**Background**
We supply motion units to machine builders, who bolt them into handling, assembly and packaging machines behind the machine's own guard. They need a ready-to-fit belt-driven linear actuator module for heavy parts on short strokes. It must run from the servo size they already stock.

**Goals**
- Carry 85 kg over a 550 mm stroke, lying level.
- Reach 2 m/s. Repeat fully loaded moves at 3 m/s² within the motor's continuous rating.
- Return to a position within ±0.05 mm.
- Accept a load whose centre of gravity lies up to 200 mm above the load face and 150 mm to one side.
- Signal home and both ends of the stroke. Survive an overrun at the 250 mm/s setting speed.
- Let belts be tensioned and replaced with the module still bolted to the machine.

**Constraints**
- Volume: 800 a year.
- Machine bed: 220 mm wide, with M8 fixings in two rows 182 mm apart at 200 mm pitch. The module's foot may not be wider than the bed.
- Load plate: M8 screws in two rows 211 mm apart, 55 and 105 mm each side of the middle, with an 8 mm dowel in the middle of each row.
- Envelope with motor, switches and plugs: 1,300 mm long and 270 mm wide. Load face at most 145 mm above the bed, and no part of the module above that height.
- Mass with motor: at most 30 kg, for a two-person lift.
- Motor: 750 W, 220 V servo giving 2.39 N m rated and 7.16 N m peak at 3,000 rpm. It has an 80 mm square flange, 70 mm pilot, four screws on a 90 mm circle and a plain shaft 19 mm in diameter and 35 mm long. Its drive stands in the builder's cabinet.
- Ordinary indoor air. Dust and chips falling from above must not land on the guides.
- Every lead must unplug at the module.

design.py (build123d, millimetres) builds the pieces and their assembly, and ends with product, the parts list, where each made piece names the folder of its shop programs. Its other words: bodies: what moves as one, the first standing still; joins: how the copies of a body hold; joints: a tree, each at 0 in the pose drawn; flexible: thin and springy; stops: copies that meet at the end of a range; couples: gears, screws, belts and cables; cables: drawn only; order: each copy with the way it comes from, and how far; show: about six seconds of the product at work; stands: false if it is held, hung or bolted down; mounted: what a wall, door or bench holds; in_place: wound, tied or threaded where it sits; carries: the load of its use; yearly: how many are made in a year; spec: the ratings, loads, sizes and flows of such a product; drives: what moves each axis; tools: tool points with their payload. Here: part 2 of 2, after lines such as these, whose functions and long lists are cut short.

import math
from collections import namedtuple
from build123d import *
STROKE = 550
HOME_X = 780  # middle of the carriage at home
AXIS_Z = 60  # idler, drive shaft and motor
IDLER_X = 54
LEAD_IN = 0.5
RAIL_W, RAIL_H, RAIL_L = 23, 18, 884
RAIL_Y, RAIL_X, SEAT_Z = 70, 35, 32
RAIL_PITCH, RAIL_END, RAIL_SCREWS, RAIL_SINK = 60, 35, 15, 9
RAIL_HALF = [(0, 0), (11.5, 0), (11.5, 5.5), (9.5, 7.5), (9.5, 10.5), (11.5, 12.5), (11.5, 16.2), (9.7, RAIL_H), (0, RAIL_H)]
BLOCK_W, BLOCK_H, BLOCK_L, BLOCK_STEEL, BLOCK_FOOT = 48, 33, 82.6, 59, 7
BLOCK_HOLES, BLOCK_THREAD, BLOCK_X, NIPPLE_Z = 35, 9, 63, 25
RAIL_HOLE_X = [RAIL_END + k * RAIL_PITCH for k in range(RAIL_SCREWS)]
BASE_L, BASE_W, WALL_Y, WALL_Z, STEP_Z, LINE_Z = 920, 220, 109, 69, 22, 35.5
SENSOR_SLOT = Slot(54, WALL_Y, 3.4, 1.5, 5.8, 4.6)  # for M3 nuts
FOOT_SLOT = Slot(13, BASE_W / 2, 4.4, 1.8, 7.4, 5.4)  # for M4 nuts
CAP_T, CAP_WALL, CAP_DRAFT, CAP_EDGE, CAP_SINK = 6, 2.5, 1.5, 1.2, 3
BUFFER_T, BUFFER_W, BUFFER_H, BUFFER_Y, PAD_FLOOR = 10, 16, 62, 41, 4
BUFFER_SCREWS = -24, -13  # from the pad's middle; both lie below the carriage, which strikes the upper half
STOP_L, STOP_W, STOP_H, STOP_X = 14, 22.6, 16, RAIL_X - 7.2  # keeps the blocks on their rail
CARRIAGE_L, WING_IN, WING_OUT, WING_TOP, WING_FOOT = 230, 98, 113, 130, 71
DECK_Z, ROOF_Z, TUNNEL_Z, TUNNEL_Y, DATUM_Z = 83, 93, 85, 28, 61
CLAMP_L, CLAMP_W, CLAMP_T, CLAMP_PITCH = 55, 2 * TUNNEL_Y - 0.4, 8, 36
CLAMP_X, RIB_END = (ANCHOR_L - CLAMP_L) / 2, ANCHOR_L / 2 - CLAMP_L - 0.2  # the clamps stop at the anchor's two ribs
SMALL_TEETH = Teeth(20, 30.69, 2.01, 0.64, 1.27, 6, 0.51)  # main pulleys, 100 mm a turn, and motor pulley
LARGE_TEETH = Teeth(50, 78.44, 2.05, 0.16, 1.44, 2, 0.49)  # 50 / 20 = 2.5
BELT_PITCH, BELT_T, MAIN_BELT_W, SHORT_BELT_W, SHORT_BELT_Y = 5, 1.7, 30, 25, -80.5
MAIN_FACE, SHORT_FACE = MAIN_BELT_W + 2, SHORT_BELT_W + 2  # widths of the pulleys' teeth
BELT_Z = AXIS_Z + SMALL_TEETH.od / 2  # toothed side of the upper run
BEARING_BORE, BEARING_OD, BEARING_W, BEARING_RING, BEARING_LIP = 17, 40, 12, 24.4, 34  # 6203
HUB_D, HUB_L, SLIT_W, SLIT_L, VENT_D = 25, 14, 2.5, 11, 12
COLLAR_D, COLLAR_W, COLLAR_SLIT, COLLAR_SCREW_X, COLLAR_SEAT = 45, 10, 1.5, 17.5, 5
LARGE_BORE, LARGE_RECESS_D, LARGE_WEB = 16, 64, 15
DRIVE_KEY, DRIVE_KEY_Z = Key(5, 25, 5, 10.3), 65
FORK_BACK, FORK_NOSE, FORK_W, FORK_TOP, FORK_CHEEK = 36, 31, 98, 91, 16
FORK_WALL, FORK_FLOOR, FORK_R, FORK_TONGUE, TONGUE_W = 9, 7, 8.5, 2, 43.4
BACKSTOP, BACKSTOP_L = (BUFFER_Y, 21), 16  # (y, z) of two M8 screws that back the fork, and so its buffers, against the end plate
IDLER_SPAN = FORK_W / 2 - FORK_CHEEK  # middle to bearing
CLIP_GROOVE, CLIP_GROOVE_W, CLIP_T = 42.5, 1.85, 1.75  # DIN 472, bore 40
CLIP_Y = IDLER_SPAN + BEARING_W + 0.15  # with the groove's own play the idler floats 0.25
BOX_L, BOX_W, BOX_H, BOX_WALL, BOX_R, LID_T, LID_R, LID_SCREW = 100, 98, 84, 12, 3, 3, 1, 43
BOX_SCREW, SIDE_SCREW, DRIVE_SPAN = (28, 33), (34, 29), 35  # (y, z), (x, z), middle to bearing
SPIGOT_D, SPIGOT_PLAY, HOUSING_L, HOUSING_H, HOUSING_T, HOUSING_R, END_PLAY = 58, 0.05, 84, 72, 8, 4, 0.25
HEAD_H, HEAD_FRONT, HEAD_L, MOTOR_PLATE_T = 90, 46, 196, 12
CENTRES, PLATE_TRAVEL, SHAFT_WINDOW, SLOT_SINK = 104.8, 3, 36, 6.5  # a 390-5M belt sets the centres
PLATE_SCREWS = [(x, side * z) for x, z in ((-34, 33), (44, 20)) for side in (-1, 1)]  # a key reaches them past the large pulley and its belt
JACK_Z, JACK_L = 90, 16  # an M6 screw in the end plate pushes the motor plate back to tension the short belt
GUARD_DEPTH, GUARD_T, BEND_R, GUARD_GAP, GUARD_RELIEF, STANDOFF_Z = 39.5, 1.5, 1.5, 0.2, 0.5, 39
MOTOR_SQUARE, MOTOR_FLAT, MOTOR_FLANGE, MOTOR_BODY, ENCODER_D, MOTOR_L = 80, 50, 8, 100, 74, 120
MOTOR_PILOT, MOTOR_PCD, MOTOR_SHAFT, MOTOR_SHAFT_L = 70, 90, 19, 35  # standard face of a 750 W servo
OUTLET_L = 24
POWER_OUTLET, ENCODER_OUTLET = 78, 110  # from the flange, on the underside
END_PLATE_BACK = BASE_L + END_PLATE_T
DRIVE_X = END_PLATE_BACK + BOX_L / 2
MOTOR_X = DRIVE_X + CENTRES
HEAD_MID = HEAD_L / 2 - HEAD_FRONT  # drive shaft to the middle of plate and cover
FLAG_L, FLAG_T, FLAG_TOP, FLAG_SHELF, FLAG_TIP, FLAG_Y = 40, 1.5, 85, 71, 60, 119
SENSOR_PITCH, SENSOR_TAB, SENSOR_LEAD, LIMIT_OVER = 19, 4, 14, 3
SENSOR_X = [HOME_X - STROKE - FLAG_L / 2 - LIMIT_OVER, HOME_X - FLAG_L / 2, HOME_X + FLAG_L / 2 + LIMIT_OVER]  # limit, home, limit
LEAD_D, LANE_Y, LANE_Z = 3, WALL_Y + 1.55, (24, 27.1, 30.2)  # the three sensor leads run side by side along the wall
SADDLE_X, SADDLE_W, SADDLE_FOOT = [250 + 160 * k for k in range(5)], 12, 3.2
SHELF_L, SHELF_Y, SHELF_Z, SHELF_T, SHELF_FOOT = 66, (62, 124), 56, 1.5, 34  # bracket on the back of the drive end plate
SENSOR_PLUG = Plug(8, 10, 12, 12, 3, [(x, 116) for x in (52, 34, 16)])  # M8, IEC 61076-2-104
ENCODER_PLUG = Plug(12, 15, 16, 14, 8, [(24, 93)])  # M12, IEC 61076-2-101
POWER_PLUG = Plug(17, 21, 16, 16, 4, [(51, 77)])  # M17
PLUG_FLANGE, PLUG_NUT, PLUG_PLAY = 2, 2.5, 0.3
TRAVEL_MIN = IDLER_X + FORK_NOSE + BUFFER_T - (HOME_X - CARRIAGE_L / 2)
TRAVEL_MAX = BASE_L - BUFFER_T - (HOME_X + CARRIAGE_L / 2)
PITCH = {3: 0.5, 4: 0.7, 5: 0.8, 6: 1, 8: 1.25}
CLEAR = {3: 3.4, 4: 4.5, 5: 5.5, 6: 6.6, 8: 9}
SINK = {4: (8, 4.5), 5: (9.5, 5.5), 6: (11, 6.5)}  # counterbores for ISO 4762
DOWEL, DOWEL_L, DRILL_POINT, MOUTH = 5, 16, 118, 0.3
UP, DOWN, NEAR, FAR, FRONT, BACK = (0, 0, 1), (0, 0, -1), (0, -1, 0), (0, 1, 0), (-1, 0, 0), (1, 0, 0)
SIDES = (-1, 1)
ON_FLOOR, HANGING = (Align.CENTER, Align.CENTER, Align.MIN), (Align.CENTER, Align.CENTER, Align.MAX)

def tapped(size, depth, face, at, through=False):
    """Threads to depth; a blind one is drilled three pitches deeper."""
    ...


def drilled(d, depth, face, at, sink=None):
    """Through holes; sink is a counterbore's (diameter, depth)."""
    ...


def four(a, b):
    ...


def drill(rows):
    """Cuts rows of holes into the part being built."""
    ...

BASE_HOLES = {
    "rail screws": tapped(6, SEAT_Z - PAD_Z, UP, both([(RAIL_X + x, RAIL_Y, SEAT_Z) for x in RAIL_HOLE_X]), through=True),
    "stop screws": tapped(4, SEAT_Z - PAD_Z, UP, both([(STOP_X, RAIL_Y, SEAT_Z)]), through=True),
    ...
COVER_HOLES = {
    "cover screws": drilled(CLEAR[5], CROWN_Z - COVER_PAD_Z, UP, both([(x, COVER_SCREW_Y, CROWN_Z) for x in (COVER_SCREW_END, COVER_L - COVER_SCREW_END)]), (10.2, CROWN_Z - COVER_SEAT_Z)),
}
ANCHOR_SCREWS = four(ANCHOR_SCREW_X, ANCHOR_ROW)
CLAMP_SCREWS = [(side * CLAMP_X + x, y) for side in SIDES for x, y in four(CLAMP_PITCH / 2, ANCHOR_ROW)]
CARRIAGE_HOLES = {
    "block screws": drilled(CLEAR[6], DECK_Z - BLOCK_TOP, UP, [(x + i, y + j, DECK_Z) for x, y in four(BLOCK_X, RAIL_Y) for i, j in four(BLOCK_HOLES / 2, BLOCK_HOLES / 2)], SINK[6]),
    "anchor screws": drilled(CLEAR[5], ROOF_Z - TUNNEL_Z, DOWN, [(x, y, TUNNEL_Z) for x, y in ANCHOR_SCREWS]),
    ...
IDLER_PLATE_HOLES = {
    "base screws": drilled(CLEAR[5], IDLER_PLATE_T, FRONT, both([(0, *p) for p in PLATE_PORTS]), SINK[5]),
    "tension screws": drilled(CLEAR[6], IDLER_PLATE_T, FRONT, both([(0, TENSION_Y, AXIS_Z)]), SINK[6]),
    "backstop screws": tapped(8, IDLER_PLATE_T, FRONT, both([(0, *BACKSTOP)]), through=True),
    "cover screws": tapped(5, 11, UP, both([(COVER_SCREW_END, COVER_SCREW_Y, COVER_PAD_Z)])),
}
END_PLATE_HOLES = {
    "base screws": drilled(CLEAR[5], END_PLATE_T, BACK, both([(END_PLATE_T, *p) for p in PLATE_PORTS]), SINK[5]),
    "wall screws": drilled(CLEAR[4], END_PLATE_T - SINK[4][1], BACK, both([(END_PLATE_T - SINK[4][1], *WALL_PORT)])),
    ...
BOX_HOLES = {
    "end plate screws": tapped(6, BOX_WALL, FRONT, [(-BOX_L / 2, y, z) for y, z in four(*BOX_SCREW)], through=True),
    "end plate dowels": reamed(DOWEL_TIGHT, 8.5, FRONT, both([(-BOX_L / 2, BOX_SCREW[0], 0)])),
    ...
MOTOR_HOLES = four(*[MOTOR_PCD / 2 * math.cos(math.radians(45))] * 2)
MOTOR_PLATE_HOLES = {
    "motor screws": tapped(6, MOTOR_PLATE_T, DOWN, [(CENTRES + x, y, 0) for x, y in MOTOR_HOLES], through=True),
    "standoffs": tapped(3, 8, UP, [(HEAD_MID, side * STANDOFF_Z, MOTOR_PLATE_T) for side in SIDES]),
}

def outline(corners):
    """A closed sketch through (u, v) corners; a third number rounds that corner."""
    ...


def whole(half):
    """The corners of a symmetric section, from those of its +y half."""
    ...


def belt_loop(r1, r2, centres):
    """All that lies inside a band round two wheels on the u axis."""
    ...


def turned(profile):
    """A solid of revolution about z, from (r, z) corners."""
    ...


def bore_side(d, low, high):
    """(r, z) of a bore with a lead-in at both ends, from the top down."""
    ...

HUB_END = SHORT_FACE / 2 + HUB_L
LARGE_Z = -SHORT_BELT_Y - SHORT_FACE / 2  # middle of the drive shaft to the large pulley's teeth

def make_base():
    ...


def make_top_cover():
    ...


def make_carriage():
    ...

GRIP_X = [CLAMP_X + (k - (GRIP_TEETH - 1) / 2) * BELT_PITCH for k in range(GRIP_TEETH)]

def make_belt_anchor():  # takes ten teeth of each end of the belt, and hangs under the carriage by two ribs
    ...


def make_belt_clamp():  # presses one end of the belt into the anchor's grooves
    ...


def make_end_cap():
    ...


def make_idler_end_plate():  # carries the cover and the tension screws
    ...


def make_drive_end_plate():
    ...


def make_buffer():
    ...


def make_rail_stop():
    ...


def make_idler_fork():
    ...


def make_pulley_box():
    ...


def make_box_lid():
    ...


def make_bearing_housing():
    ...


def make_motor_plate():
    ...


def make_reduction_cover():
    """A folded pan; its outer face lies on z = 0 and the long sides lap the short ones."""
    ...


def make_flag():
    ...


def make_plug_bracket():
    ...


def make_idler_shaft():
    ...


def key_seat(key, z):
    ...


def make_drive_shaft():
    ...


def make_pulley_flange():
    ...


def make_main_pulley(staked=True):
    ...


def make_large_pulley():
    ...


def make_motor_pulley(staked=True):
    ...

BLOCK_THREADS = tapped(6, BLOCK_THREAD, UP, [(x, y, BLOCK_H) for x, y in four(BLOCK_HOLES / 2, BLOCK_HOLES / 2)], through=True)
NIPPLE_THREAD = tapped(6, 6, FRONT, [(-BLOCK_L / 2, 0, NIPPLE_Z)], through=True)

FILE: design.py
def make_rail():
    with BuildPart() as rail:
        extrude(Plane.YZ * outline(whole(RAIL_HALF)), RAIL_L, dir=BACK)
        drill([drilled(7, RAIL_H, UP, [(x, 0, RAIL_H) for x in RAIL_HOLE_X], (11, RAIL_SINK))])
    return rail.part


def make_guide_block():
    """Steel body between two return caps with wipers; the balls are left off"""
    channel = outline(whole([(y + 0.03, z + 0.02 * (z >= 16) - 0.02 * (z < 16)) for y, z in RAIL_HALF if y]))
    with BuildPart() as block:
        for length, inset, drop in ((BLOCK_STEEL, 0, 0), (BLOCK_L - 4, 0.4, 0.6), (BLOCK_L, 0.9, 1.2)):
            y = BLOCK_W / 2 - inset
            extrude(Plane.YZ * outline(whole([(y, BLOCK_FOOT), (y, BLOCK_H - drop - 1), (y - 1, BLOCK_H - drop)])), length / 2, both=True)
        extrude(Plane.YZ * channel, BLOCK_L, both=True, mode=Mode.SUBTRACT)
        with Locations(*[Plane((x, y, NIPPLE_Z - 2), z_dir=(x, 0, 0)) for x, y in four(BLOCK_L / 2, 13)]):  # wiper screws
            Cone(2.6, 1.8, 1.2, align=ON_FLOOR)
        drill([BLOCK_THREADS, NIPPLE_THREAD])
    return block.part


def make_grease_nipple():
    with BuildPart() as nipple:
        revolve(Plane.XZ * outline([(0, -5), (3, -5), (3, 3), (2, 3.5), (2, 4.5), (3, 5.5), (3, 6.3), (1.7, 8), (0, 8)]), Axis.Z)
        with BuildSketch():
            RegularPolygon(3.5, 6, major_radius=False)
        extrude(amount=3)
    return nipple.part


def belt(r1, r2, centres, width):
    """The belt's back, as it lies on the tips of the pulleys; its teeth are left off"""
    outer, inner = belt_loop(r1 + BELT_T, r2 + BELT_T, centres), belt_loop(r1, r2, centres)
    with BuildPart() as band:
        extrude(outer, width / 2, both=True)
        extrude(inner, width, both=True, mode=Mode.SUBTRACT)
    return band.part


def make_main_belt():
    return belt(SMALL_TEETH.od / 2, SMALL_TEETH.od / 2, DRIVE_X - IDLER_X, MAIN_BELT_W)


def make_reduction_belt():
    return belt(LARGE_TEETH.od / 2, SMALL_TEETH.od / 2, CENTRES, SHORT_BELT_W)


def rotor_profile(play=0):
    shaft, core = (MOTOR_SHAFT - 0.01) / 2 + play, 20 + 10 * play
    return [(0, -MOTOR_BODY + 4 - play), (shaft, -MOTOR_BODY + 4 - play), (shaft, -80 - play), (core, -80 - play), (core, -20 + play), (shaft, -20 + play),
            (shaft, MOTOR_SHAFT_L - LEAD_IN), (shaft - LEAD_IN, MOTOR_SHAFT_L), (0, MOTOR_SHAFT_L)]


def make_motor():
    """Servo motor: flange face on z = 0, shaft toward +z; winding, bearings and encoder are left solid"""
    half, flat = MOTOR_SQUARE / 2, MOTOR_FLAT / 2
    room = turned(rotor_profile(0.04))
    with BuildPart() as motor:
        extrude(outline(whole([(half - 4, -half), (half, 4 - half), (half, half - 4), (half - 4, half)])), MOTOR_FLANGE, dir=DOWN)
        extrude(outline(whole([(flat, -half, 1), (flat, -flat, 6), (half, -flat, 1), (half, flat, 1), (flat, flat, 6), (flat, half, 1)])), MOTOR_BODY, dir=DOWN)
        revolve(Plane.XZ * outline([(0, 0), (ENCODER_D / 2, -MOTOR_FLANGE), (ENCODER_D / 2, -MOTOR_L, 2), (0, -MOTOR_L)]), Axis.Z)
        revolve(Plane.XZ * outline([(0, 0), (MOTOR_PILOT / 2 - 0.01, 0), (MOTOR_PILOT / 2 - 0.01, 2.5), (MOTOR_PILOT / 2 - LEAD_IN, 3), (0, 3)]), Axis.Z)
        with Locations((0, -half, -POWER_OUTLET), (0, -ENCODER_D / 2, -ENCODER_OUTLET)):  # moulded outlets that grip the two leads
            Box(OUTLET_L, 20, 16)
        add(room, mode=Mode.SUBTRACT)
        drill([drilled(CLEAR[6], MOTOR_FLANGE, UP, [(x, y, 0) for x, y in MOTOR_HOLES]), drilled(3.5, 2, FAR, [(side * 16.5, half, 3 - MOTOR_BODY) for side in SIDES])])
    return motor.part


def make_motor_rotor():  # with the plain shaft that a clamp hub takes
    return turned(rotor_profile())


COLLAR_CHORD = math.sqrt((COLLAR_D / 2) ** 2 - (COLLAR_SCREW_X - 2) ** 2)
COLLAR_THREAD = tapped(4, COLLAR_CHORD, FAR, [(COLLAR_SCREW_X, COLLAR_CHORD, COLLAR_W / 2)], through=True)


def make_clamp_collar():
    screw_seat = drilled(CLEAR[4], COLLAR_D / 2, NEAR, [(COLLAR_SCREW_X, -COLLAR_D / 2, COLLAR_W / 2)], (7.5, COLLAR_D / 2 - COLLAR_SEAT))
    with BuildPart() as collar:
        revolve(Plane.XZ * outline([(COLLAR_D / 2, 0, LEAD_IN), (COLLAR_D / 2, COLLAR_W, LEAD_IN), *bore_side(HUB_D, 0, COLLAR_W)]), Axis.Z)
        Box(COLLAR_D, COLLAR_SLIT, COLLAR_W, align=(Align.MIN, Align.CENTER, Align.MIN), mode=Mode.SUBTRACT)
        drill([screw_seat, COLLAR_THREAD])
    return collar.part


def make_key(key):
    with BuildPart() as piece:
        with BuildSketch():
            SlotOverall(key.length, key.w)
        extrude(amount=key.w)
    return piece.part


def make_ring(bore, outside, width):
    """A washer, or a ring of a sealed bearing whose balls, cage and seals are left off"""
    with BuildPart() as ring:
        with BuildSketch():
            Circle(outside / 2)
            Circle(bore / 2, mode=Mode.SUBTRACT)
        extrude(amount=width)
    return ring.part


def make_circlip():
    with BuildPart() as clip:
        with BuildSketch():
            Circle(CLIP_GROOVE / 2)
            with Locations((0, 0.9)):
                Circle(CLIP_GROOVE / 2 - 3, mode=Mode.SUBTRACT)
            with Locations(*[(side * 7, 16.6) for side in SIDES]):
                Circle(3)
                Circle(1.25, mode=Mode.SUBTRACT)
            Rectangle(8.4, CLIP_GROOVE, align=(Align.CENTER, Align.MIN), mode=Mode.SUBTRACT)
        extrude(amount=CLIP_T)
    return clip.part


def make_screw(d, length, head="cap"):
    """ISO 4762 cap, ISO 7380 button or ISO 4026 set screw; the shank points to -z."""
    r, tip = d / 2, 0.12 * d
    cap = {3: 5.5, 4: 7, 5: 8.5, 6: 10, 8: 13}[d] / 2
    top, shape, socket = {
        "cap": (d, [(r, 0), (cap, 0), (cap, 0.9 * d), (cap - 0.1 * d, d)], {3: 2.5, 4: 3, 5: 4, 6: 5, 8: 6}[d]),
        "button": (0.55 * d, [(r, 0), (0.95 * d, 0), (0.95 * d, 0.08 * d), (0.75 * d, 0.4 * d, 0.5 * d), (0.4 * d, 0.55 * d)], {3: 2, 4: 2.5, 5: 3, 6: 4, 8: 5}[d]),
        "set": (0, [(r, 0)], d / 2),
    }[head]
    with BuildPart() as screw:
        revolve(Plane.XZ * outline([(0, -length), (r - tip, -length), (r, tip - length), *shape, (0, top)]), Axis.Z)
        with BuildSketch(Plane.XY.offset(top)):
            RegularPolygon(socket / 2, 6, major_radius=False)
        extrude(amount=-(0.55 if head == "cap" else 0.38) * d, mode=Mode.SUBTRACT)
    return screw.part


def make_nut(d, flats, height):
    with BuildPart() as nut:
        with BuildSketch():
            RegularPolygon(flats / 2, 6, major_radius=False)
            Circle(d / 2, mode=Mode.SUBTRACT)
        extrude(amount=height)
    return nut.part


def make_dowel():
    r = DOWEL / 2
    return turned([(0, 0), (r - LEAD_IN, 0), (r, LEAD_IN), (r, DOWEL_L - LEAD_IN), (r - LEAD_IN, DOWEL_L), (0, DOWEL_L)])


STANDOFF_L = GUARD_DEPTH - GUARD_T


def make_standoff():
    with BuildPart() as standoff:
        with BuildSketch():
            RegularPolygon(2.75, 6, major_radius=False)
        extrude(amount=STANDOFF_L)
        Cylinder(1.5, 6, align=HANGING)
        with Locations((0, 0, STANDOFF_L)):
            Cylinder(1.5, 8, align=HANGING, mode=Mode.SUBTRACT)
    return standoff.part


def make_sensor():
    """Slotted photoelectric switch; its tab lies on y = 0 and the 5 mm slot opens upward"""
    gap = FLAG_Y - WALL_Y
    with BuildPart() as sensor:
        with BuildSketch(Plane.XZ):
            SlotCenterToCenter(SENSOR_PITCH, 7)
            with GridLocations(SENSOR_PITCH, 0, 2, 1):
                Circle(CLEAR[3] / 2, mode=Mode.SUBTRACT)
        extrude(amount=-SENSOR_TAB)
        body = [(2, -SENSOR_LEAD), (gap + 6.7, -SENSOR_LEAD), (gap + 6.7, 13), (gap + 2.5, 13), (gap + 2.5, 4), (gap - 2.5, 4), (gap - 2.5, 13), (2, 13)]
        extrude(Plane.YZ * outline(body), 3.5, both=True)
    return sensor.part


def make_cable_clamp():
    """Screwed to the lower T-slot, it presses up to three leads against the wall"""
    foot, back, top = BASE_W / 2, BASE_W / 2 + SADDLE_FOOT, LANE_Z[-1] + LEAD_D / 2 + 0.1
    hollow = WALL_Y + LEAD_D + 0.1
    section = outline([
        (foot, FOOT_SLOT.z - 6), (back, FOOT_SLOT.z - 6, 1), (back, STEP_Z - 4), (hollow + 2.5, STEP_Z - 2), (hollow + 2.5, top + 2, 2), (WALL_Y, top + 2),
        (WALL_Y, top), (hollow, top, 1), (hollow, STEP_Z + 0.3, 1), (foot, STEP_Z + 0.3),
    ])
    with BuildPart() as saddle:
        extrude(Plane.YZ * section, SADDLE_W / 2, both=True)
        drill([drilled(CLEAR[4], SADDLE_FOOT, FAR, [(0, back, FOOT_SLOT.z)])])
    return saddle.part


def make_plug(plug):
    """A keyed panel plug: its flange bears on z = 0 and its lead enters from below"""
    r, mouth = plug.d / 2, plug.barrel / 2
    with BuildPart() as piece:
        revolve(Plane.XZ * outline([(0, -plug.back), (r - 1, -plug.back), (r, 1 - plug.back), (r, plug.barrel - LEAD_IN), (r - LEAD_IN, plug.barrel), (0, plug.barrel)]), Axis.Z)
        with BuildSketch():
            RegularPolygon(plug.flats / 2, 6, major_radius=False)
        extrude(amount=-PLUG_FLANGE)
        with BuildSketch(Plane.XY.offset(plug.barrel)):
            Circle(r - 1.2)
            with Locations((r - 1.2, 0)):  # the key
                Rectangle(1.2, 1.2, mode=Mode.SUBTRACT)
            with PolarLocations(0.4 * r, plug.poles, 180 / plug.poles):
                Circle(0.5, mode=Mode.SUBTRACT)
        extrude(amount=-mouth, mode=Mode.SUBTRACT)
    return piece.part


def seats(row, shift=(0, 0, 0), out=0):
    """Where screws or dowels stand in a row of holes: on the counterbore's floor, or out from the mouth."""
    lift = out - (row.sink[1] if row.sink else 0)
    return [Plane(Vector(p) + Vector(shift) + Vector(row.face) * lift, z_dir=row.face).location for p in row.at]


def facing(point, way, x_dir=None):
    return Plane(point, x_dir=x_dir or (BACK if not way[0] else FAR), z_dir=way).location


if __name__ == "__main__":
    home, end_plate, idler, drive = (HOME_X, 0, 0), (BASE_L, 0, 0), (IDLER_X, 0, 0), (DRIVE_X, 0, AXIS_Z)
    on_idler, on_drive = facing((IDLER_X, 0, AXIS_Z), NEAR), facing(drive, NEAR)
    on_motor, on_plate = facing((MOTOR_X, -BOX_W / 2, AXIS_Z), NEAR), facing((DRIVE_X, -BOX_W / 2, AXIS_Z), NEAR)
    on_small = facing((MOTOR_X, SHORT_BELT_Y, AXIS_Z), NEAR)
    on_cap = facing((0, 0, 0), FRONT, NEAR)
    flip = Rot(180, 0, 0)
    blocks = [Pos(HOME_X + x, y, SEAT_Z) * Rot(0, 0, 180 * (x > 0)) for x, y in four(BLOCK_X, RAIL_Y)]
    bearings = [shaft * Pos(0, 0, z) for shaft, span in ((on_idler, IDLER_SPAN), (on_drive, DRIVE_SPAN)) for z in (-span - BEARING_W, span)]
    buffers = [facing((x, side * BUFFER_Y, AXIS_Z), way, (0, way[0], 0)) for x, way in ((IDLER_X + FORK_NOSE, BACK), (BASE_L, FRONT)) for side in SIDES]
    lids = [Pos(drive) * turn * Pos(0, 0, BOX_H / 2) for turn in (Rot(0, 0, 0), flip)]
    on_collar, on_back = on_small * Pos(0, 0, -HUB_END), Pos(END_PLATE_BACK, 0, 0)
    flanged = (on_idler, MAIN_FACE), (on_drive, MAIN_FACE), (on_small, SHORT_FACE)
    plate_screws = [on_plate * Pos(x, z, MOTOR_PLATE_T - SLOT_SINK) for x, z in PLATE_SCREWS]
    saddle_screws = [(x, BASE_W / 2, FOOT_SLOT.z) for x in SADDLE_X]
    sensor_screws = [(x + side * SENSOR_PITCH / 2, WALL_Y, SENSOR_SLOT.z) for x in SENSOR_X for side in SIDES]

    rail, block, nipple, buffer, clamp, lid = make_rail(), make_guide_block(), make_grease_nipple(), make_buffer(), make_belt_clamp(), make_box_lid()
    flange, main_pulley, stop, sensor, standoff, dowel = make_pulley_flange(), make_main_pulley(), make_rail_stop(), make_sensor(), make_standoff(), make_dowel()
    inner_ring, outer_ring = make_ring(BEARING_BORE, BEARING_RING, BEARING_W), make_ring(BEARING_RING + 0.1, BEARING_OD, BEARING_W)
    m6x16, m6x20, m5x16, m5x20 = (make_screw(d, length) for d in (6, 5) for length in (16, 20))
    m5x12, m4x20, m3x8, backstop = make_screw(5, 12), make_screw(4, 20), make_screw(3, 8), make_screw(8, BACKSTOP_L, "set")
    button_m5, button_m4, button_m4x8, button_m3, button_m3x8 = (make_screw(d, length, "button") for d, length in ((5, 12), (4, 12), (4, 8), (3, 6), (3, 8)))
    washer, slot_nut, saddle, saddle_nut = make_ring(5.3, 10, 1), make_nut(3, 5.5, 2.4), make_cable_clamp(), make_nut(4, 7, 3.2)
    sensor_plug, encoder_plug, power_plug = (make_plug(plug) for plug in (SENSOR_PLUG, ENCODER_PLUG, POWER_PLUG))
    sensor_nut, encoder_nut, power_nut = (make_nut(plug.d, plug.flats, PLUG_NUT) for plug in (SENSOR_PLUG, ENCODER_PLUG, POWER_PLUG))

    assembly = Compound(children=[
        make_base(),  # Base-1
        make_top_cover(),  # Top cover-1
        on_cap * make_end_cap(),  # End cap-1
        make_idler_end_plate(),  # Idler end plate-1
        Pos(end_plate) * make_drive_end_plate(),  # Drive end plate-1
        *[Pos(RAIL_X, side * RAIL_Y, SEAT_Z) * rail for side in SIDES],  # Rail
        *[Pos(STOP_X, side * RAIL_Y, SEAT_Z) * stop for side in SIDES],  # Rail stop
        *[place * block for place in blocks],  # Guide block
        *[place * seats(NIPPLE_THREAD)[0] * nipple for place in blocks],  # Grease nipple
        Pos(home) * make_carriage(),  # Carriage-1
        Pos(HOME_X, 0, BELT_Z) * make_belt_anchor(),  # Belt anchor-1
        *[Pos(HOME_X + side * CLAMP_X, 0, BELT_Z) * clamp for side in SIDES],  # Belt clamp
        Pos(home) * make_flag(),  # Flag-1
        Pos(idler) * make_idler_fork(),  # Idler fork-1
        on_idler * make_idler_shaft(),  # Idler shaft-1
        on_idler * Pos(0, 0, CLIP_Y) * make_circlip(),  # Circlip-1
        *[place * buffer for place in buffers],  # Buffer
        Pos(drive) * make_pulley_box(),  # Pulley box-1
        *[place * lid for place in lids],  # Box lid
        on_drive * Pos(0, 0, -BOX_W / 2) * make_bearing_housing(),  # Bearing housing-1
        on_drive * make_drive_shaft(),  # Drive shaft-1
        *[shaft * main_pulley for shaft in (on_idler, on_drive)],  # Main pulley
        *[pulley * turn * Pos(0, 0, face / 2) * flange for pulley, face in flanged for turn in (flip, Rot(0, 0, 0))],  # Pulley flange
        *[place * inner_ring for place in bearings],  # Bearing inner ring
        *[place * outer_ring for place in bearings],  # Bearing outer ring
        on_idler * make_main_belt(),  # Main belt-1
        on_plate * make_motor_plate(),  # Motor plate-1
        on_drive * key_seat(DRIVE_KEY, DRIVE_KEY_Z).location * make_key(DRIVE_KEY),  # Drive key-1
        on_drive * Pos(0, 0, LARGE_Z) * make_large_pulley(),  # Large pulley-1
        on_drive * Pos(0, 0, LARGE_Z + LARGE_WEB) * make_ring(6.6, 22, 2),  # End washer-1
        on_drive * Pos(0, 0, LARGE_Z + LARGE_WEB + 2) * m6x16,  # End screw-1
        on_motor * make_motor(),  # Motor-1
        on_motor * make_motor_rotor(),  # Motor rotor-1
        on_small * make_motor_pulley(),  # Motor pulley-1
        on_collar * make_clamp_collar(),  # Clamp collar-1
        on_collar * facing((COLLAR_SCREW_X, -COLLAR_SEAT, COLLAR_W / 2), NEAR) * make_screw(4, 16),  # Collar screw-1
        on_drive * Pos(0, 0, -SHORT_BELT_Y) * make_reduction_belt(),  # Reduction belt-1
        *[on_plate * place * standoff for place in seats(MOTOR_PLATE_HOLES["standoffs"])],  # Standoff
        on_plate * Pos(HEAD_MID, 0, MOTOR_PLATE_T + GUARD_DEPTH) * flip * make_reduction_cover(),  # Reduction cover-1
        *[Pos(x, WALL_Y, SENSOR_SLOT.z) * sensor for x in SENSOR_X],  # Sensor
        *[Pos(x, 0, 0) * saddle for x in SADDLE_X],  # Cable clamp
        on_back * make_plug_bracket(),  # Plug bracket-1
        *[on_back * Pos(x, y, SHELF_Z - SHELF_T) * sensor_plug for x, y in SENSOR_PLUG.at],  # Sensor plug
        on_back * Pos(*POWER_PLUG.at[0], SHELF_Z - SHELF_T) * power_plug,  # Power plug-1
        on_back * Pos(*ENCODER_PLUG.at[0], SHELF_Z - SHELF_T) * encoder_plug,  # Encoder plug-1
        *[on_back * Pos(x, y, SHELF_Z) * sensor_nut for x, y in SENSOR_PLUG.at],  # Sensor plug nut
        on_back * Pos(*POWER_PLUG.at[0], SHELF_Z) * power_nut,  # Power plug nut-1
        on_back * Pos(*ENCODER_PLUG.at[0], SHELF_Z) * encoder_nut,  # Encoder plug nut-1
        *[place * m6x20 for place in seats(BASE_HOLES["rail screws"], out=RAIL_H - RAIL_SINK)],  # Rail screw
        *[place * m6x20 for place in seats(CARRIAGE_HOLES["block screws"], home)],  # Block screw
        *[place * m6x20 for place in seats(END_PLATE_HOLES["box screws"], end_plate)],  # Box screw
        *[on_motor * Pos(x, y, -MOTOR_FLANGE) * flip * m6x20 for x, y in MOTOR_HOLES],  # Motor screw
        *[place * m6x20 for place in seats(IDLER_PLATE_HOLES["tension screws"])],  # Tension screw
        *[place * backstop for place in seats(IDLER_PLATE_HOLES["backstop screws"], out=BACKSTOP_L - IDLER_X + FORK_BACK)],  # Backstop screw
        seats(END_PLATE_HOLES["jack screw"], end_plate, BASE_L + JACK_L - DRIVE_X + HEAD_FRONT)[0] * make_screw(6, JACK_L, "set"),  # Jack screw-1
        *[Pos(HOME_X + x, y, ROOF_Z) * m5x16 for x, y in ANCHOR_SCREWS],  # Anchor screw
        *[Pos(HOME_X + x, y, BELT_Z + CLAMP_T) * m5x16 for x, y in CLAMP_SCREWS],  # Clamp screw
        *[place * m5x16 for place in seats(IDLER_PLATE_HOLES["base screws"])],  # Idler plate screw
        *[place * m5x20 for place in seats(END_PLATE_HOLES["base screws"], end_plate)],  # End plate screw
        *[place * m4x20 for place in seats(END_PLATE_HOLES["wall screws"], end_plate)],  # Wall screw
        *[place * washer for place in seats(BASE_HOLES["fork screws"], out=FORK_FLOOR)],  # Fork washer
        *[place * m5x20 for place in seats(BASE_HOLES["fork screws"], out=FORK_FLOOR + 1)],  # Fork screw
        *[place * washer for place in plate_screws],  # Plate washer
        *[place * Pos(0, 0, 1) * m5x16 for place in plate_screws],  # Plate screw
        *[place * m5x12 for place in seats(BOX_HOLES["housing screws"], drive, HOUSING_T - SINK[5][1])],  # Housing screw
        *[place * button_m5 for place in seats(COVER_HOLES["cover screws"])],  # Cover screw
        *[place * button_m4 for place in seats(BASE_HOLES["cap screws"], out=CAP_T - CAP_SINK)],  # Cap screw
        *[place * Pos(0, z, PAD_FLOOR) * button_m4 for place in buffers for z in BUFFER_SCREWS],  # Buffer screw
        *[place * button_m4 for place in seats(BASE_HOLES["stop screws"], out=PAD_FLOOR)],  # Stop screw
        *[place * Pos(x, y, LID_T) * button_m3x8 for place in lids for x, y in four(LID_SCREW, LID_SCREW)],  # Lid screw

        *[on_plate * place * button_m3 for place in seats(MOTOR_PLATE_HOLES["standoffs"], out=GUARD_DEPTH)],  # Reduction cover screw
        *[place * button_m3 for place in seats(CARRIAGE_HOLES["far flag threads"], home, FLAG_T)],  # Flag screw
        *[facing(p, FAR) * Pos(0, 0, SENSOR_TAB) * m3x8 for p in sensor_screws],  # Sensor screw
        *[facing(p, NEAR) * Pos(0, 0, SENSOR_SLOT.lip) * slot_nut for p in sensor_screws],  # Slot nut
        *[facing(p, FAR) * Pos(0, 0, SADDLE_FOOT) * button_m4x8 for p in saddle_screws],  # Cable clamp screw
        *[facing(p, NEAR) * Pos(0, 0, FOOT_SLOT.lip) * saddle_nut for p in saddle_screws],  # Cable clamp nut
        *[place * button_m4x8 for place in seats(END_PLATE_HOLES["bracket screws"], end_plate, SHELF_T)],  # Bracket screw
        *[place * dowel for place in seats(BASE_HOLES["end plate dowels"], out=-DOWEL_L / 2)],  # Base dowel
        *[place * dowel for name in ("end plate dowels", "motor plate dowels") for place in seats(BOX_HOLES[name], drive, -DOWEL_L / 2)],  # Box dowel
        *[place * dowel for place in seats(CARRIAGE_HOLES["anchor dowels"], home, -DOWEL_L / 2)],  # Anchor dowel
    ])


# ---------------------------------------------------------------- product
def copies(name, *numbers):
    """Copies 1 to n of a piece, or first to last."""
    first, last = (1, *numbers)[-2:]
    return [f"{name}-{k}" for k in range(first, last + 1)]


def put(names, way, travel):
    return {"put": [names] if isinstance(names, str) else names, "from": list(way), "travel": travel}


def group(name, *steps):
    return {"group": name, "steps": list(steps)}


def threads(*rows):
    return [{"male": False, "d": r.d, "pitch": PITCH[r.d], "from": list(p), "to": [a - b * r.depth for a, b in zip(p, r.face)]} for r in rows for p in r.at]


def bearing(k):
    return [f"Bearing inner ring-{k}", f"Bearing outer ring-{k}"]


def flanged_pulley(name, far, *more):
    """A pulley with its two flanges staked on."""
    return group(name.lower(), {"put": [name]}, put(f"Pulley flange-{far}", FAR, 30), put(f"Pulley flange-{far + 1}", NEAR, 30), *more)


def shaft_group(name, shaft, k):
    """The shaft that carries main pulley k, between its bearings."""
    far, near = 2 * k - 1, 2 * k
    return group(name, {"put": [shaft]}, flanged_pulley(f"Main pulley-{k}", far), put(f"@main pulley-{k}", FAR, 80), put(bearing(far), FAR, 20), put(bearing(near), NEAR, 60))


def made(name, material, finish, **words):
    return {name: {"folder": name.lower().replace(" ", "_"), "material": material, "finish": finish, **words}}


def standard(bought, finish, *names):
    return {name: {"bought": bought, "finish": finish} for name in names}


def panel_plug(name, plug, rating, grams):
    """A panel plug and its nut."""
    male, female = ({"male": male, "d": plug.d, "pitch": 1, "from": [0, 0, 0], "to": [0, 0, length]} for male, length in ((True, plug.barrel), (False, PLUG_NUT)))
    return {name: {"bought": f"keyed panel plug M{plug.d} with moulded lead grip, {rating}", "material": "brass C360", "finish": "nickel", "grams": grams, "threads": [male]},
            f"{name} nut": {"bought": f"panel nut M{plug.d} x 1", "material": "brass C360", "finish": "nickel", "threads": [female]}}


def into(plug, k=0):
    """Where a lead rises into its plug."""
    x, y = plug.at[k]
    return (END_PLATE_BACK + x, y, SHELF_Z - SHELF_T - plug.back), UP


def under(plug, z, k=0, way=FRONT):
    """Where a lead at height z begins its bend up to the plug."""
    (x, y, top), _ = into(plug, k)
    return (x - way[0] * (top - z), y, z), way


def lead(d, *points):
    return {"d": d, "finish": "black rubber", "through": [["frame", list(point), list(way)] for point, way in points]}


PROFILE, PLATE, SILVER, BLACK, OLIVE = "aluminium 6063-T6", "aluminium 6061-T6", "anodised aluminium", "blackened steel", "#8c8a48 plastic"
SERVO = "AC servo motor 220 V 750 W, 80 flange, 2.39 N m at 3000 rpm, 23-bit absolute encoder"
LEAD = SMALL_TEETH.count * BELT_PITCH  # mm a turn of the drive shaft
RATIO = LARGE_TEETH.count / SMALL_TEETH.count
MAIN_BELT_TEETH = round((2 * (DRIVE_X - IDLER_X - GRIP_X[0]) + LEAD) / BELT_PITCH) + 1
LOAD_POINT = [HOME_X, 0, WING_TOP]
POWER_Z, ENCODER_Z = AXIS_Z - MOTOR_SQUARE / 2 - 5, AXIS_Z - ENCODER_D / 2 - 6  # the motor's two leads

product = {
    "name": "Belt-driven linear module, 220 wide, 550 stroke",
    "yearly": 800,
    "pieces": {
        **made("Base", PROFILE, SILVER),
        **made("Top cover", PROFILE, SILVER),
        **made("Carriage", PROFILE, SILVER),
        **made("Pulley box", PROFILE, SILVER),
        **made("End cap", "ABS", "black plastic"),
        **made("Idler end plate", PLATE, SILVER),
        **made("Drive end plate", PLATE, SILVER),
        **made("Idler fork", PLATE, SILVER),
        **made("Belt anchor", PLATE, SILVER),
        **made("Belt clamp", PLATE, SILVER),
        **made("Bearing housing", PLATE, SILVER),
        **made("Motor plate", PLATE, SILVER),
        **made("Large pulley", PLATE, SILVER),
        **made("Pulley flange", PLATE, "aluminium"),
        **made("Main pulley", PLATE, SILVER, set=True),
        **made("Drive shaft", "steel C45", BLACK),
        **made("Idler shaft", "steel C45", BLACK),
        **made("Motor pulley", PLATE, SILVER, set=True),
        **made("Reduction cover", "stainless steel 304", "stainless steel"),
        **made("Flag", "stainless steel 304", "stainless steel"),
        **made("Plug bracket", "stainless steel 304", "stainless steel"),
        **made("Box lid", "acrylic", "clear"),
        **made("Buffer", "TPU", OLIVE),
        **made("Rail stop", "TPU", OLIVE),
        "Rail": {"bought": "ball guide rail EGR25, 23 x 18 x 884, hardened and ground", "material": "bearing steel 100Cr6", "finish": "steel", "grams": 2360},
        "Guide block": {"bought": "ball guide block EGH25CA, light preload, with wipers", "material": "bearing steel 100Cr6", "finish": "steel", "grams": 410, "threads": threads(BLOCK_THREADS, NIPPLE_THREAD)},
        "Grease nipple": {"bought": "grease nipple M6, straight", "material": "brass C360", "finish": "nickel", "grams": 3, "threads": [{"male": True, "d": 6, "pitch": 1, "from": [0, 0, 0], "to": [0, 0, -5]}]},
        "Main belt": {"bought": f"timing belt HTD 5M x 30, polyurethane with high-strength steel cords, working tension 2800 N, open, {MAIN_BELT_TEETH} teeth", "material": "TPU", "finish": "#d8d8d0 plastic", "grams": 240},
        "Reduction belt": {"bought": "timing belt HTD 390-5M-25, high-power grade with glass cords, working tension 700 N", "material": "rubber CR", "finish": "black rubber", "grams": 35},
        # The servo's 2.9 kg is split between its two parts by estimate
        "Motor": {"bought": SERVO, "material": "aluminium A380", "finish": "black paint", "grams": 2200},
        "Motor rotor": {"bought": SERVO, "material": "steel C45", "finish": "steel", "grams": 700},
        "Drive key": {"bought": "parallel key DIN 6885 A 5 x 5 x 25", "material": "steel C45", "finish": "steel"},
        "Clamp collar": {"bought": "slit clamp collar 25 x 45 x 10, for an M4 screw", "material": "steel C45", "finish": BLACK, "threads": threads(COLLAR_THREAD)},
        "Circlip": {"bought": "circlip DIN 472 40 x 1.75", "material": "spring steel", "finish": BLACK, "flexible": True},
        "End washer": {"bought": "large washer ISO 7094, 6.6 x 22 x 2", "material": "mild steel S235", "finish": "zinc steel"},
        "Standoff": {"bought": "hexagon standoff M3 x 38, male and female", "material": "brass C360", "finish": "nickel", "threads": [
            {"male": True, "d": 3, "pitch": 0.5, "from": [0, 0, 0], "to": [0, 0, -6]}, {"male": False, "d": 3, "pitch": 0.5, "from": [0, 0, STANDOFF_L], "to": [0, 0, STANDOFF_L - 8]}]},
        "Sensor": {"bought": "slotted photoelectric sensor 24 V 0.5 W, 5 mm slot, NPN, with lead", "material": "PBT-GF30", "finish": "black plastic", "grams": 8},
        "Cable clamp": {"bought": "flat cable clamp for three 3 mm leads, M4 fixing", "material": "PA6", "finish": "black plastic"},
        **panel_plug("Sensor plug", SENSOR_PLUG, "3 poles, 24 V 3 A", 6),
        **panel_plug("Power plug", POWER_PLUG, "4 poles with earth, 630 V 20 A", 28),
        **panel_plug("Encoder plug", ENCODER_PLUG, "8 poles, shielded, 30 V 2 A", 14),
        **standard("BEARING 6203", "steel", "Bearing inner ring", "Bearing outer ring"),
        **standard("ISO4762 M6x16", BLACK, "End screw"),
        **standard("ISO4762 M6x20", BLACK, "Rail screw", "Block screw", "Box screw", "Motor screw", "Tension screw"),
        **standard("ISO4762 M5x16", BLACK, "Anchor screw", "Clamp screw", "Idler plate screw", "Plate screw"),
        **standard("ISO4762 M5x12", BLACK, "Housing screw"),
        **standard("ISO4762 M5x20", BLACK, "End plate screw", "Fork screw"),
        **standard("ISO4762 M4x16", BLACK, "Collar screw"),
        **standard("ISO4762 M4x20", BLACK, "Wall screw"),
        **standard("ISO4762 M3x8", BLACK, "Sensor screw"),
        **standard("ISO7380 M5x12", BLACK, "Cover screw"),
        **standard("ISO7380 M4x12", BLACK, "Cap screw", "Buffer screw", "Stop screw"),
        **standard("ISO7380 M3x6", "stainless steel", "Reduction cover screw", "Flag screw"),
        **standard("ISO7380 M3x8", "stainless steel", "Lid screw"),
        **standard("ISO7380 M4x8", BLACK, "Cable clamp screw", "Bracket screw"),
        **standard("ISO4026 M8x16", BLACK, "Backstop screw"),
        **standard("ISO4026 M6x16", BLACK, "Jack screw"),
        **standard("ISO4032 M4", "zinc steel", "Cable clamp nut"),
        **standard("ISO4032 M3", "zinc steel", "Slot nut"),
        **standard("ISO7089 M5", "zinc steel", "Fork washer", "Plate washer"),
        **standard("ISO2338 5x16", "steel", "Base dowel", "Box dowel", "Anchor dowel"),
    },
    "bodies": {
        "frame": ["Base-1"],
        "carriage": ["Carriage-1", "Belt anchor-1", "Flag-1", *copies("Belt clamp", 2), *copies("Guide block", 4), *copies("Grease nipple", 4), *copies("Block screw", 16),
                     *copies("Anchor screw", 4), *copies("Clamp screw", 8), *copies("Anchor dowel", 2), *copies("Flag screw", 2)],
        "idler": ["Idler shaft-1", "Main pulley-1", *copies("Pulley flange", 2), *copies("Bearing inner ring", 2)],
        "drive shaft": ["Drive shaft-1", "Main pulley-2", "Drive key-1", "Large pulley-1", "End washer-1", "End screw-1", *copies("Pulley flange", 3, 4), *copies("Bearing inner ring", 3, 4)],
        "rotor": ["Motor rotor-1", "Motor pulley-1", "Clamp collar-1", "Collar screw-1", *copies("Pulley flange", 5, 6)],
    },
    "joins": [
        *[[name, "Idler shaft-1", "press"] for name in ["Main pulley-1", *copies("Bearing inner ring", 2)]],
        *[[name, "Drive shaft-1", "press"] for name in ["Main pulley-2", *copies("Bearing inner ring", 3, 4)]],
        *[[pulley, name, "stake"] for pulley, k in (("Main pulley-1", 1), ("Main pulley-2", 3), ("Motor pulley-1", 5)) for name in copies("Pulley flange", k, k + 1)],
        ["Clamp collar-1", "Motor pulley-1", "clamp"],
        ["Motor pulley-1", "Motor rotor-1", "clamp"],
        *[[name, "Base-1", "press"] for name in copies("Base dowel", 2)],
        *[[name, "Pulley box-1", "press"] for name in copies("Box dowel", 4)],
        *[[name, "Carriage-1", "press"] for name in copies("Anchor dowel", 2)],
    ],
    "joints": [
        # The working stroke is -550 to 0; the limits trip 3 beyond each end, and the range ends on the buffers.
        {"name": "travel", "type": "slide", "on": "frame", "moves": "carriage", "at": [HOME_X, 0, SEAT_Z + RAIL_H], "axis": list(BACK), "range": [TRAVEL_MIN, TRAVEL_MAX]},
        {"name": "drive shaft", "type": "hinge", "on": "frame", "moves": "drive shaft", "at": [DRIVE_X, 0, AXIS_Z], "axis": list(FAR)},
        {"name": "idler", "type": "hinge", "on": "frame", "moves": "idler", "at": [IDLER_X, 0, AXIS_Z], "axis": list(FAR)},
        {"name": "rotor", "type": "hinge", "on": "frame", "moves": "rotor", "at": [MOTOR_X, -BOX_W / 2, AXIS_Z], "axis": list(FAR)},
    ],
    "stops": [
        {"joint": "travel", "at": TRAVEL_MIN, "between": ["Carriage-1", "Buffer-1"]},
        {"joint": "travel", "at": TRAVEL_MAX, "between": ["Carriage-1", "Buffer-3"]},
    ],
    "couples": [
        {"follows": "drive shaft", "drive": "travel", "ratio": 360 / LEAD, "between": ["Main pulley-2", "Belt anchor-1"], "belt": "Main belt-1"},
        {"follows": "idler", "drive": "drive shaft", "ratio": 1, "between": ["Main pulley-1", "Main pulley-2"], "belt": "Main belt-1"},
        {"follows": "rotor", "drive": "drive shaft", "ratio": RATIO, "between": ["Motor pulley-1", "Large pulley-1"], "belt": "Reduction belt-1"},
    ],
    "drives": [{"joint": "travel", "by": ["Motor-1", "Motor rotor-1"], "rated": 375, "peak": 860, "speed": 2000, "brake": False}],
    "tools": [{"on": "Carriage-1", "at": LOAD_POINT, "payload_kg": 85}],
    "carries": [{"on": ["Carriage-1"], "newtons": 85 * 9.81}],
    # The base is bolted to the user's frame, inside that machine's guard: the side slots are open.
    "stands": False,
    "mounted": ["Base-1"],
    # Supply, all from the user's cabinet, which is left out; every lead ends in a keyed plug on the bracket beside the pulley box.
    #   220 V servo drive, 4.5 A rated, 14 A peak: motor U, V, W and the earth of its case, by the power lead (4 x 0.75 mm2).
    #   5 V, 0.2 A from the drive's encoder port: the absolute encoder, by the shielded encoder lead (3 pairs).
    #   24 V, 0.1 A from the controller: two limit sensors and the home sensor, each by a 3-core lead to its input;
    #   a limit opens when tripped, so that a broken lead inhibits travel.
    #   The servo drive's own overload trip and the cabinet's 10 A breaker guard the motor.
    #   The axis lies level and has no holding brake; the motor does the braking, into the drive's 100 W resistor (200 J a stop).
    #   The stop button works a safety relay in stop category 1 (SS1): the drive brakes at its set limit of 5.5 N m, 95 kg from 2 m/s in 0.22 s and 220 mm,
    #   and the relay cuts it through its torque-off input 0.3 s later. On loss of mains or a drive alarm the drive's dynamic brake shorts the windings.
    #   The controller knows the place from the absolute encoder and caps the speed toward each end, so that every stop ends inside the stroke.
    #   Jogging and homing run at 250 mm/s at most: a limit then stops the load in 3.5 of the 12 mm before the buffers, and the buffers alone can take its 3 J.
    "cables": [
        lead(6, ((MOTOR_X - OUTLET_L / 2, POWER_OUTLET - BOX_W / 2, POWER_Z), FRONT), under(POWER_PLUG, POWER_Z), into(POWER_PLUG)),
        lead(5, ((MOTOR_X - OUTLET_L / 2, ENCODER_OUTLET - BOX_W / 2, ENCODER_Z), FRONT), ((DRIVE_X + 30, ENCODER_PLUG.at[0][1], ENCODER_Z), FRONT), under(ENCODER_PLUG, ENCODER_Z), into(ENCODER_PLUG)),
        *[lead(LEAD_D, ((x, FLAG_Y, SENSOR_SLOT.z - SENSOR_LEAD), DOWN), ((x + 25, LANE_Y, z), BACK), *[((clamp, LANE_Y, z), BACK) for clamp in SADDLE_X if clamp > x],
               under(SENSOR_PLUG, z, k, BACK), into(SENSOR_PLUG, k)) for k, (x, z) in enumerate(zip(SENSOR_X, LANE_Z))],
    ],
    # Jack and backstop screws, the end screw, the screws on the carriage and those in the pads go in with medium thread-locker.
    # The screws of the two clear lids go in dry: that liquid crazes the lids.
    "order": [
        {"put": ["Base-1"]},
        put(copies("Base dowel", 2), BACK, 20),
        put(copies("Rail", 2), UP, 60),
        put(copies("Rail screw", 2 * RAIL_SCREWS), UP, 60),
        *[step for k in (3, 4, 1, 2) for step in (
            group(f"block {k}", {"put": [f"Guide block-{k}"]}, put(f"Grease nipple-{k}", BACK if k > 2 else FRONT, 15)),
            put(f"@block {k}", FRONT, BASE_L))],
        put(copies("Rail stop", 2), UP, 60),
        put(copies("Stop screw", 2), UP, 60),
        group("carriage", {"put": ["Carriage-1"]}, put(copies("Anchor dowel", 2), DOWN, 40), put("Belt anchor-1", DOWN, 40), put(copies("Anchor screw", 4), UP, 60)),
        put("@carriage", UP, 60),
        put(copies("Block screw", 16), UP, 80),
        group("drive head",
              {"put": ["Pulley box-1"]}, put(copies("Box dowel", 2), FRONT, 20), put(copies("Box dowel", 3, 4), NEAR, 20),
              shaft_group("drive shaft", "Drive shaft-1", 2), put("@drive shaft", FAR, 150),
              put("Bearing housing-1", FAR, 30), put(copies("Housing screw", 4), FAR, 30),
              put("Drive end plate-1", FRONT, 30), put(copies("Box screw", 4), FRONT, 30),
              put(copies("Buffer", 3, 4), FRONT, 20), put(copies("Buffer screw", 5, 8), FRONT, 25)),
        put("@drive head", BACK, 40),
        put(copies("End plate screw", 4) + copies("Wall screw", 2), BACK, 130),
        group("idler",
              {"put": ["Idler fork-1"]}, put(copies("Buffer", 2), BACK, 20), put(copies("Buffer screw", 4), BACK, 25),
              shaft_group("idler shaft", "Idler shaft-1", 1), put("@idler shaft", NEAR, 110), put("Circlip-1", NEAR, 15)),
        put("@idler", UP, 80),
        put("Idler end plate-1", FRONT, 30),
        put(copies("Idler plate screw", 4), FRONT, 30),
        {"put": ["Main belt-1"], "in_place": "threaded"},
        # With the fork slid toward the drive, each end of the belt is laid in the anchor's ten grooves, in full view, and clamped from above.
        put(copies("Belt clamp", 2), UP, 70),
        put(copies("Clamp screw", 8), UP, 70),
        put(copies("Tension screw", 2), FRONT, 40),
        put(copies("Fork washer", 4), UP, 100),
        put(copies("Fork screw", 4), UP, 120),
        put(copies("Backstop screw", 2), FRONT, 30),  # run in against the locked fork
        {"put": ["Drive key-1"], "path": [[6, 0, 0], [0, -60, 0]]},
        put("Motor plate-1", NEAR, 80),
        put(copies("Plate washer", 2), NEAR, 70),
        put(copies("Plate screw", 2), NEAR, 80),  # just snug, with the plate slid toward the end plate
        group("motor",
              {"put": ["Motor-1", "Motor rotor-1"]},
              flanged_pulley("Motor pulley-1", 5, put("Clamp collar-1", FAR, 20)), put("@motor pulley-1", NEAR, 50), put("Collar screw-1", DOWN, 50)),
        put("@motor", FAR, 60),
        put(copies("Motor screw", 4), FAR, 150),
        # The endless belt is hung on the motor pulley first; the large pulley, which has no flange, then slides into its loop and onto the shaft.
        {"put": ["Reduction belt-1"], "in_place": "wound"},
        put("Large pulley-1", NEAR, 70),
        put("End washer-1", NEAR, 40),
        put("End screw-1", NEAR, 50),
        put(copies("Plate washer", 3, 4), NEAR, 70),
        put(copies("Plate screw", 3, 4), NEAR, 80),  # just snug too: they keep the plate flat on the box against the belt's pull while it slides
        put("Jack screw-1", FRONT, 20),
        # All four plate screws are now tightened, the rear ones first, and the belt's tension is measured again.
        put(copies("Standoff", 2), NEAR, 60),
        put("Reduction cover-1", NEAR, 60),
        put(copies("Reduction cover screw", 2), NEAR, 25),
        put("Box lid-1", UP, 40),
        put(copies("Lid screw", 4), UP, 40),
        put("Box lid-2", DOWN, 30),
        put(copies("Lid screw", 5, 8), DOWN, 30),
        put(copies("Slot nut", 6) + copies("Cable clamp nut", len(SADDLE_X)), FRONT, BASE_L),
        put("Flag-1", FAR, 30),
        put(copies("Flag screw", 2), FAR, 30),
        {"put": copies("Sensor", 3), "path": [[0, 1, 0], [0, 0, -12], [0, 30, 0]]},
        put(copies("Sensor screw", 6), FAR, 30),
        put(copies("Cable clamp", len(SADDLE_X)), FAR, 30),
        put(copies("Cable clamp screw", len(SADDLE_X)), FAR, 30),
        put("Plug bracket-1", FAR, 80),
        put(copies("Bracket screw", 2), BACK, 20),
        {"put": [*copies("Sensor plug", 3), "Power plug-1", "Encoder plug-1"], "path": [[0, 0, -20], [0, 80, 0]]},
        put([*copies("Sensor plug nut", 3), "Power plug nut-1", "Encoder plug nut-1"], UP, 60),
        put("Top cover-1", UP, 50),
        put(copies("Cover screw", 4), UP, 30),
        put("End cap-1", FRONT, 20),
        put(copies("Cap screw", 4), FRONT, 25),
    ],
    "show": [
        {"move": {"travel": -STROKE}, "seconds": 2},
        {"move": {"travel": -STROKE / 2}, "seconds": 1.2},
        {"move": {"travel": -STROKE + 100}, "seconds": 1},
        {"move": {"travel": 0}, "seconds": 1.8},
    ],
    "spec": {"size": [STROKE + 590, None, WING_TOP], "grams": 23700, "volts": 220, "watts": 750, "mates": [["Carriage-1", "M8"], ["Base-1", "M8"]]},
}
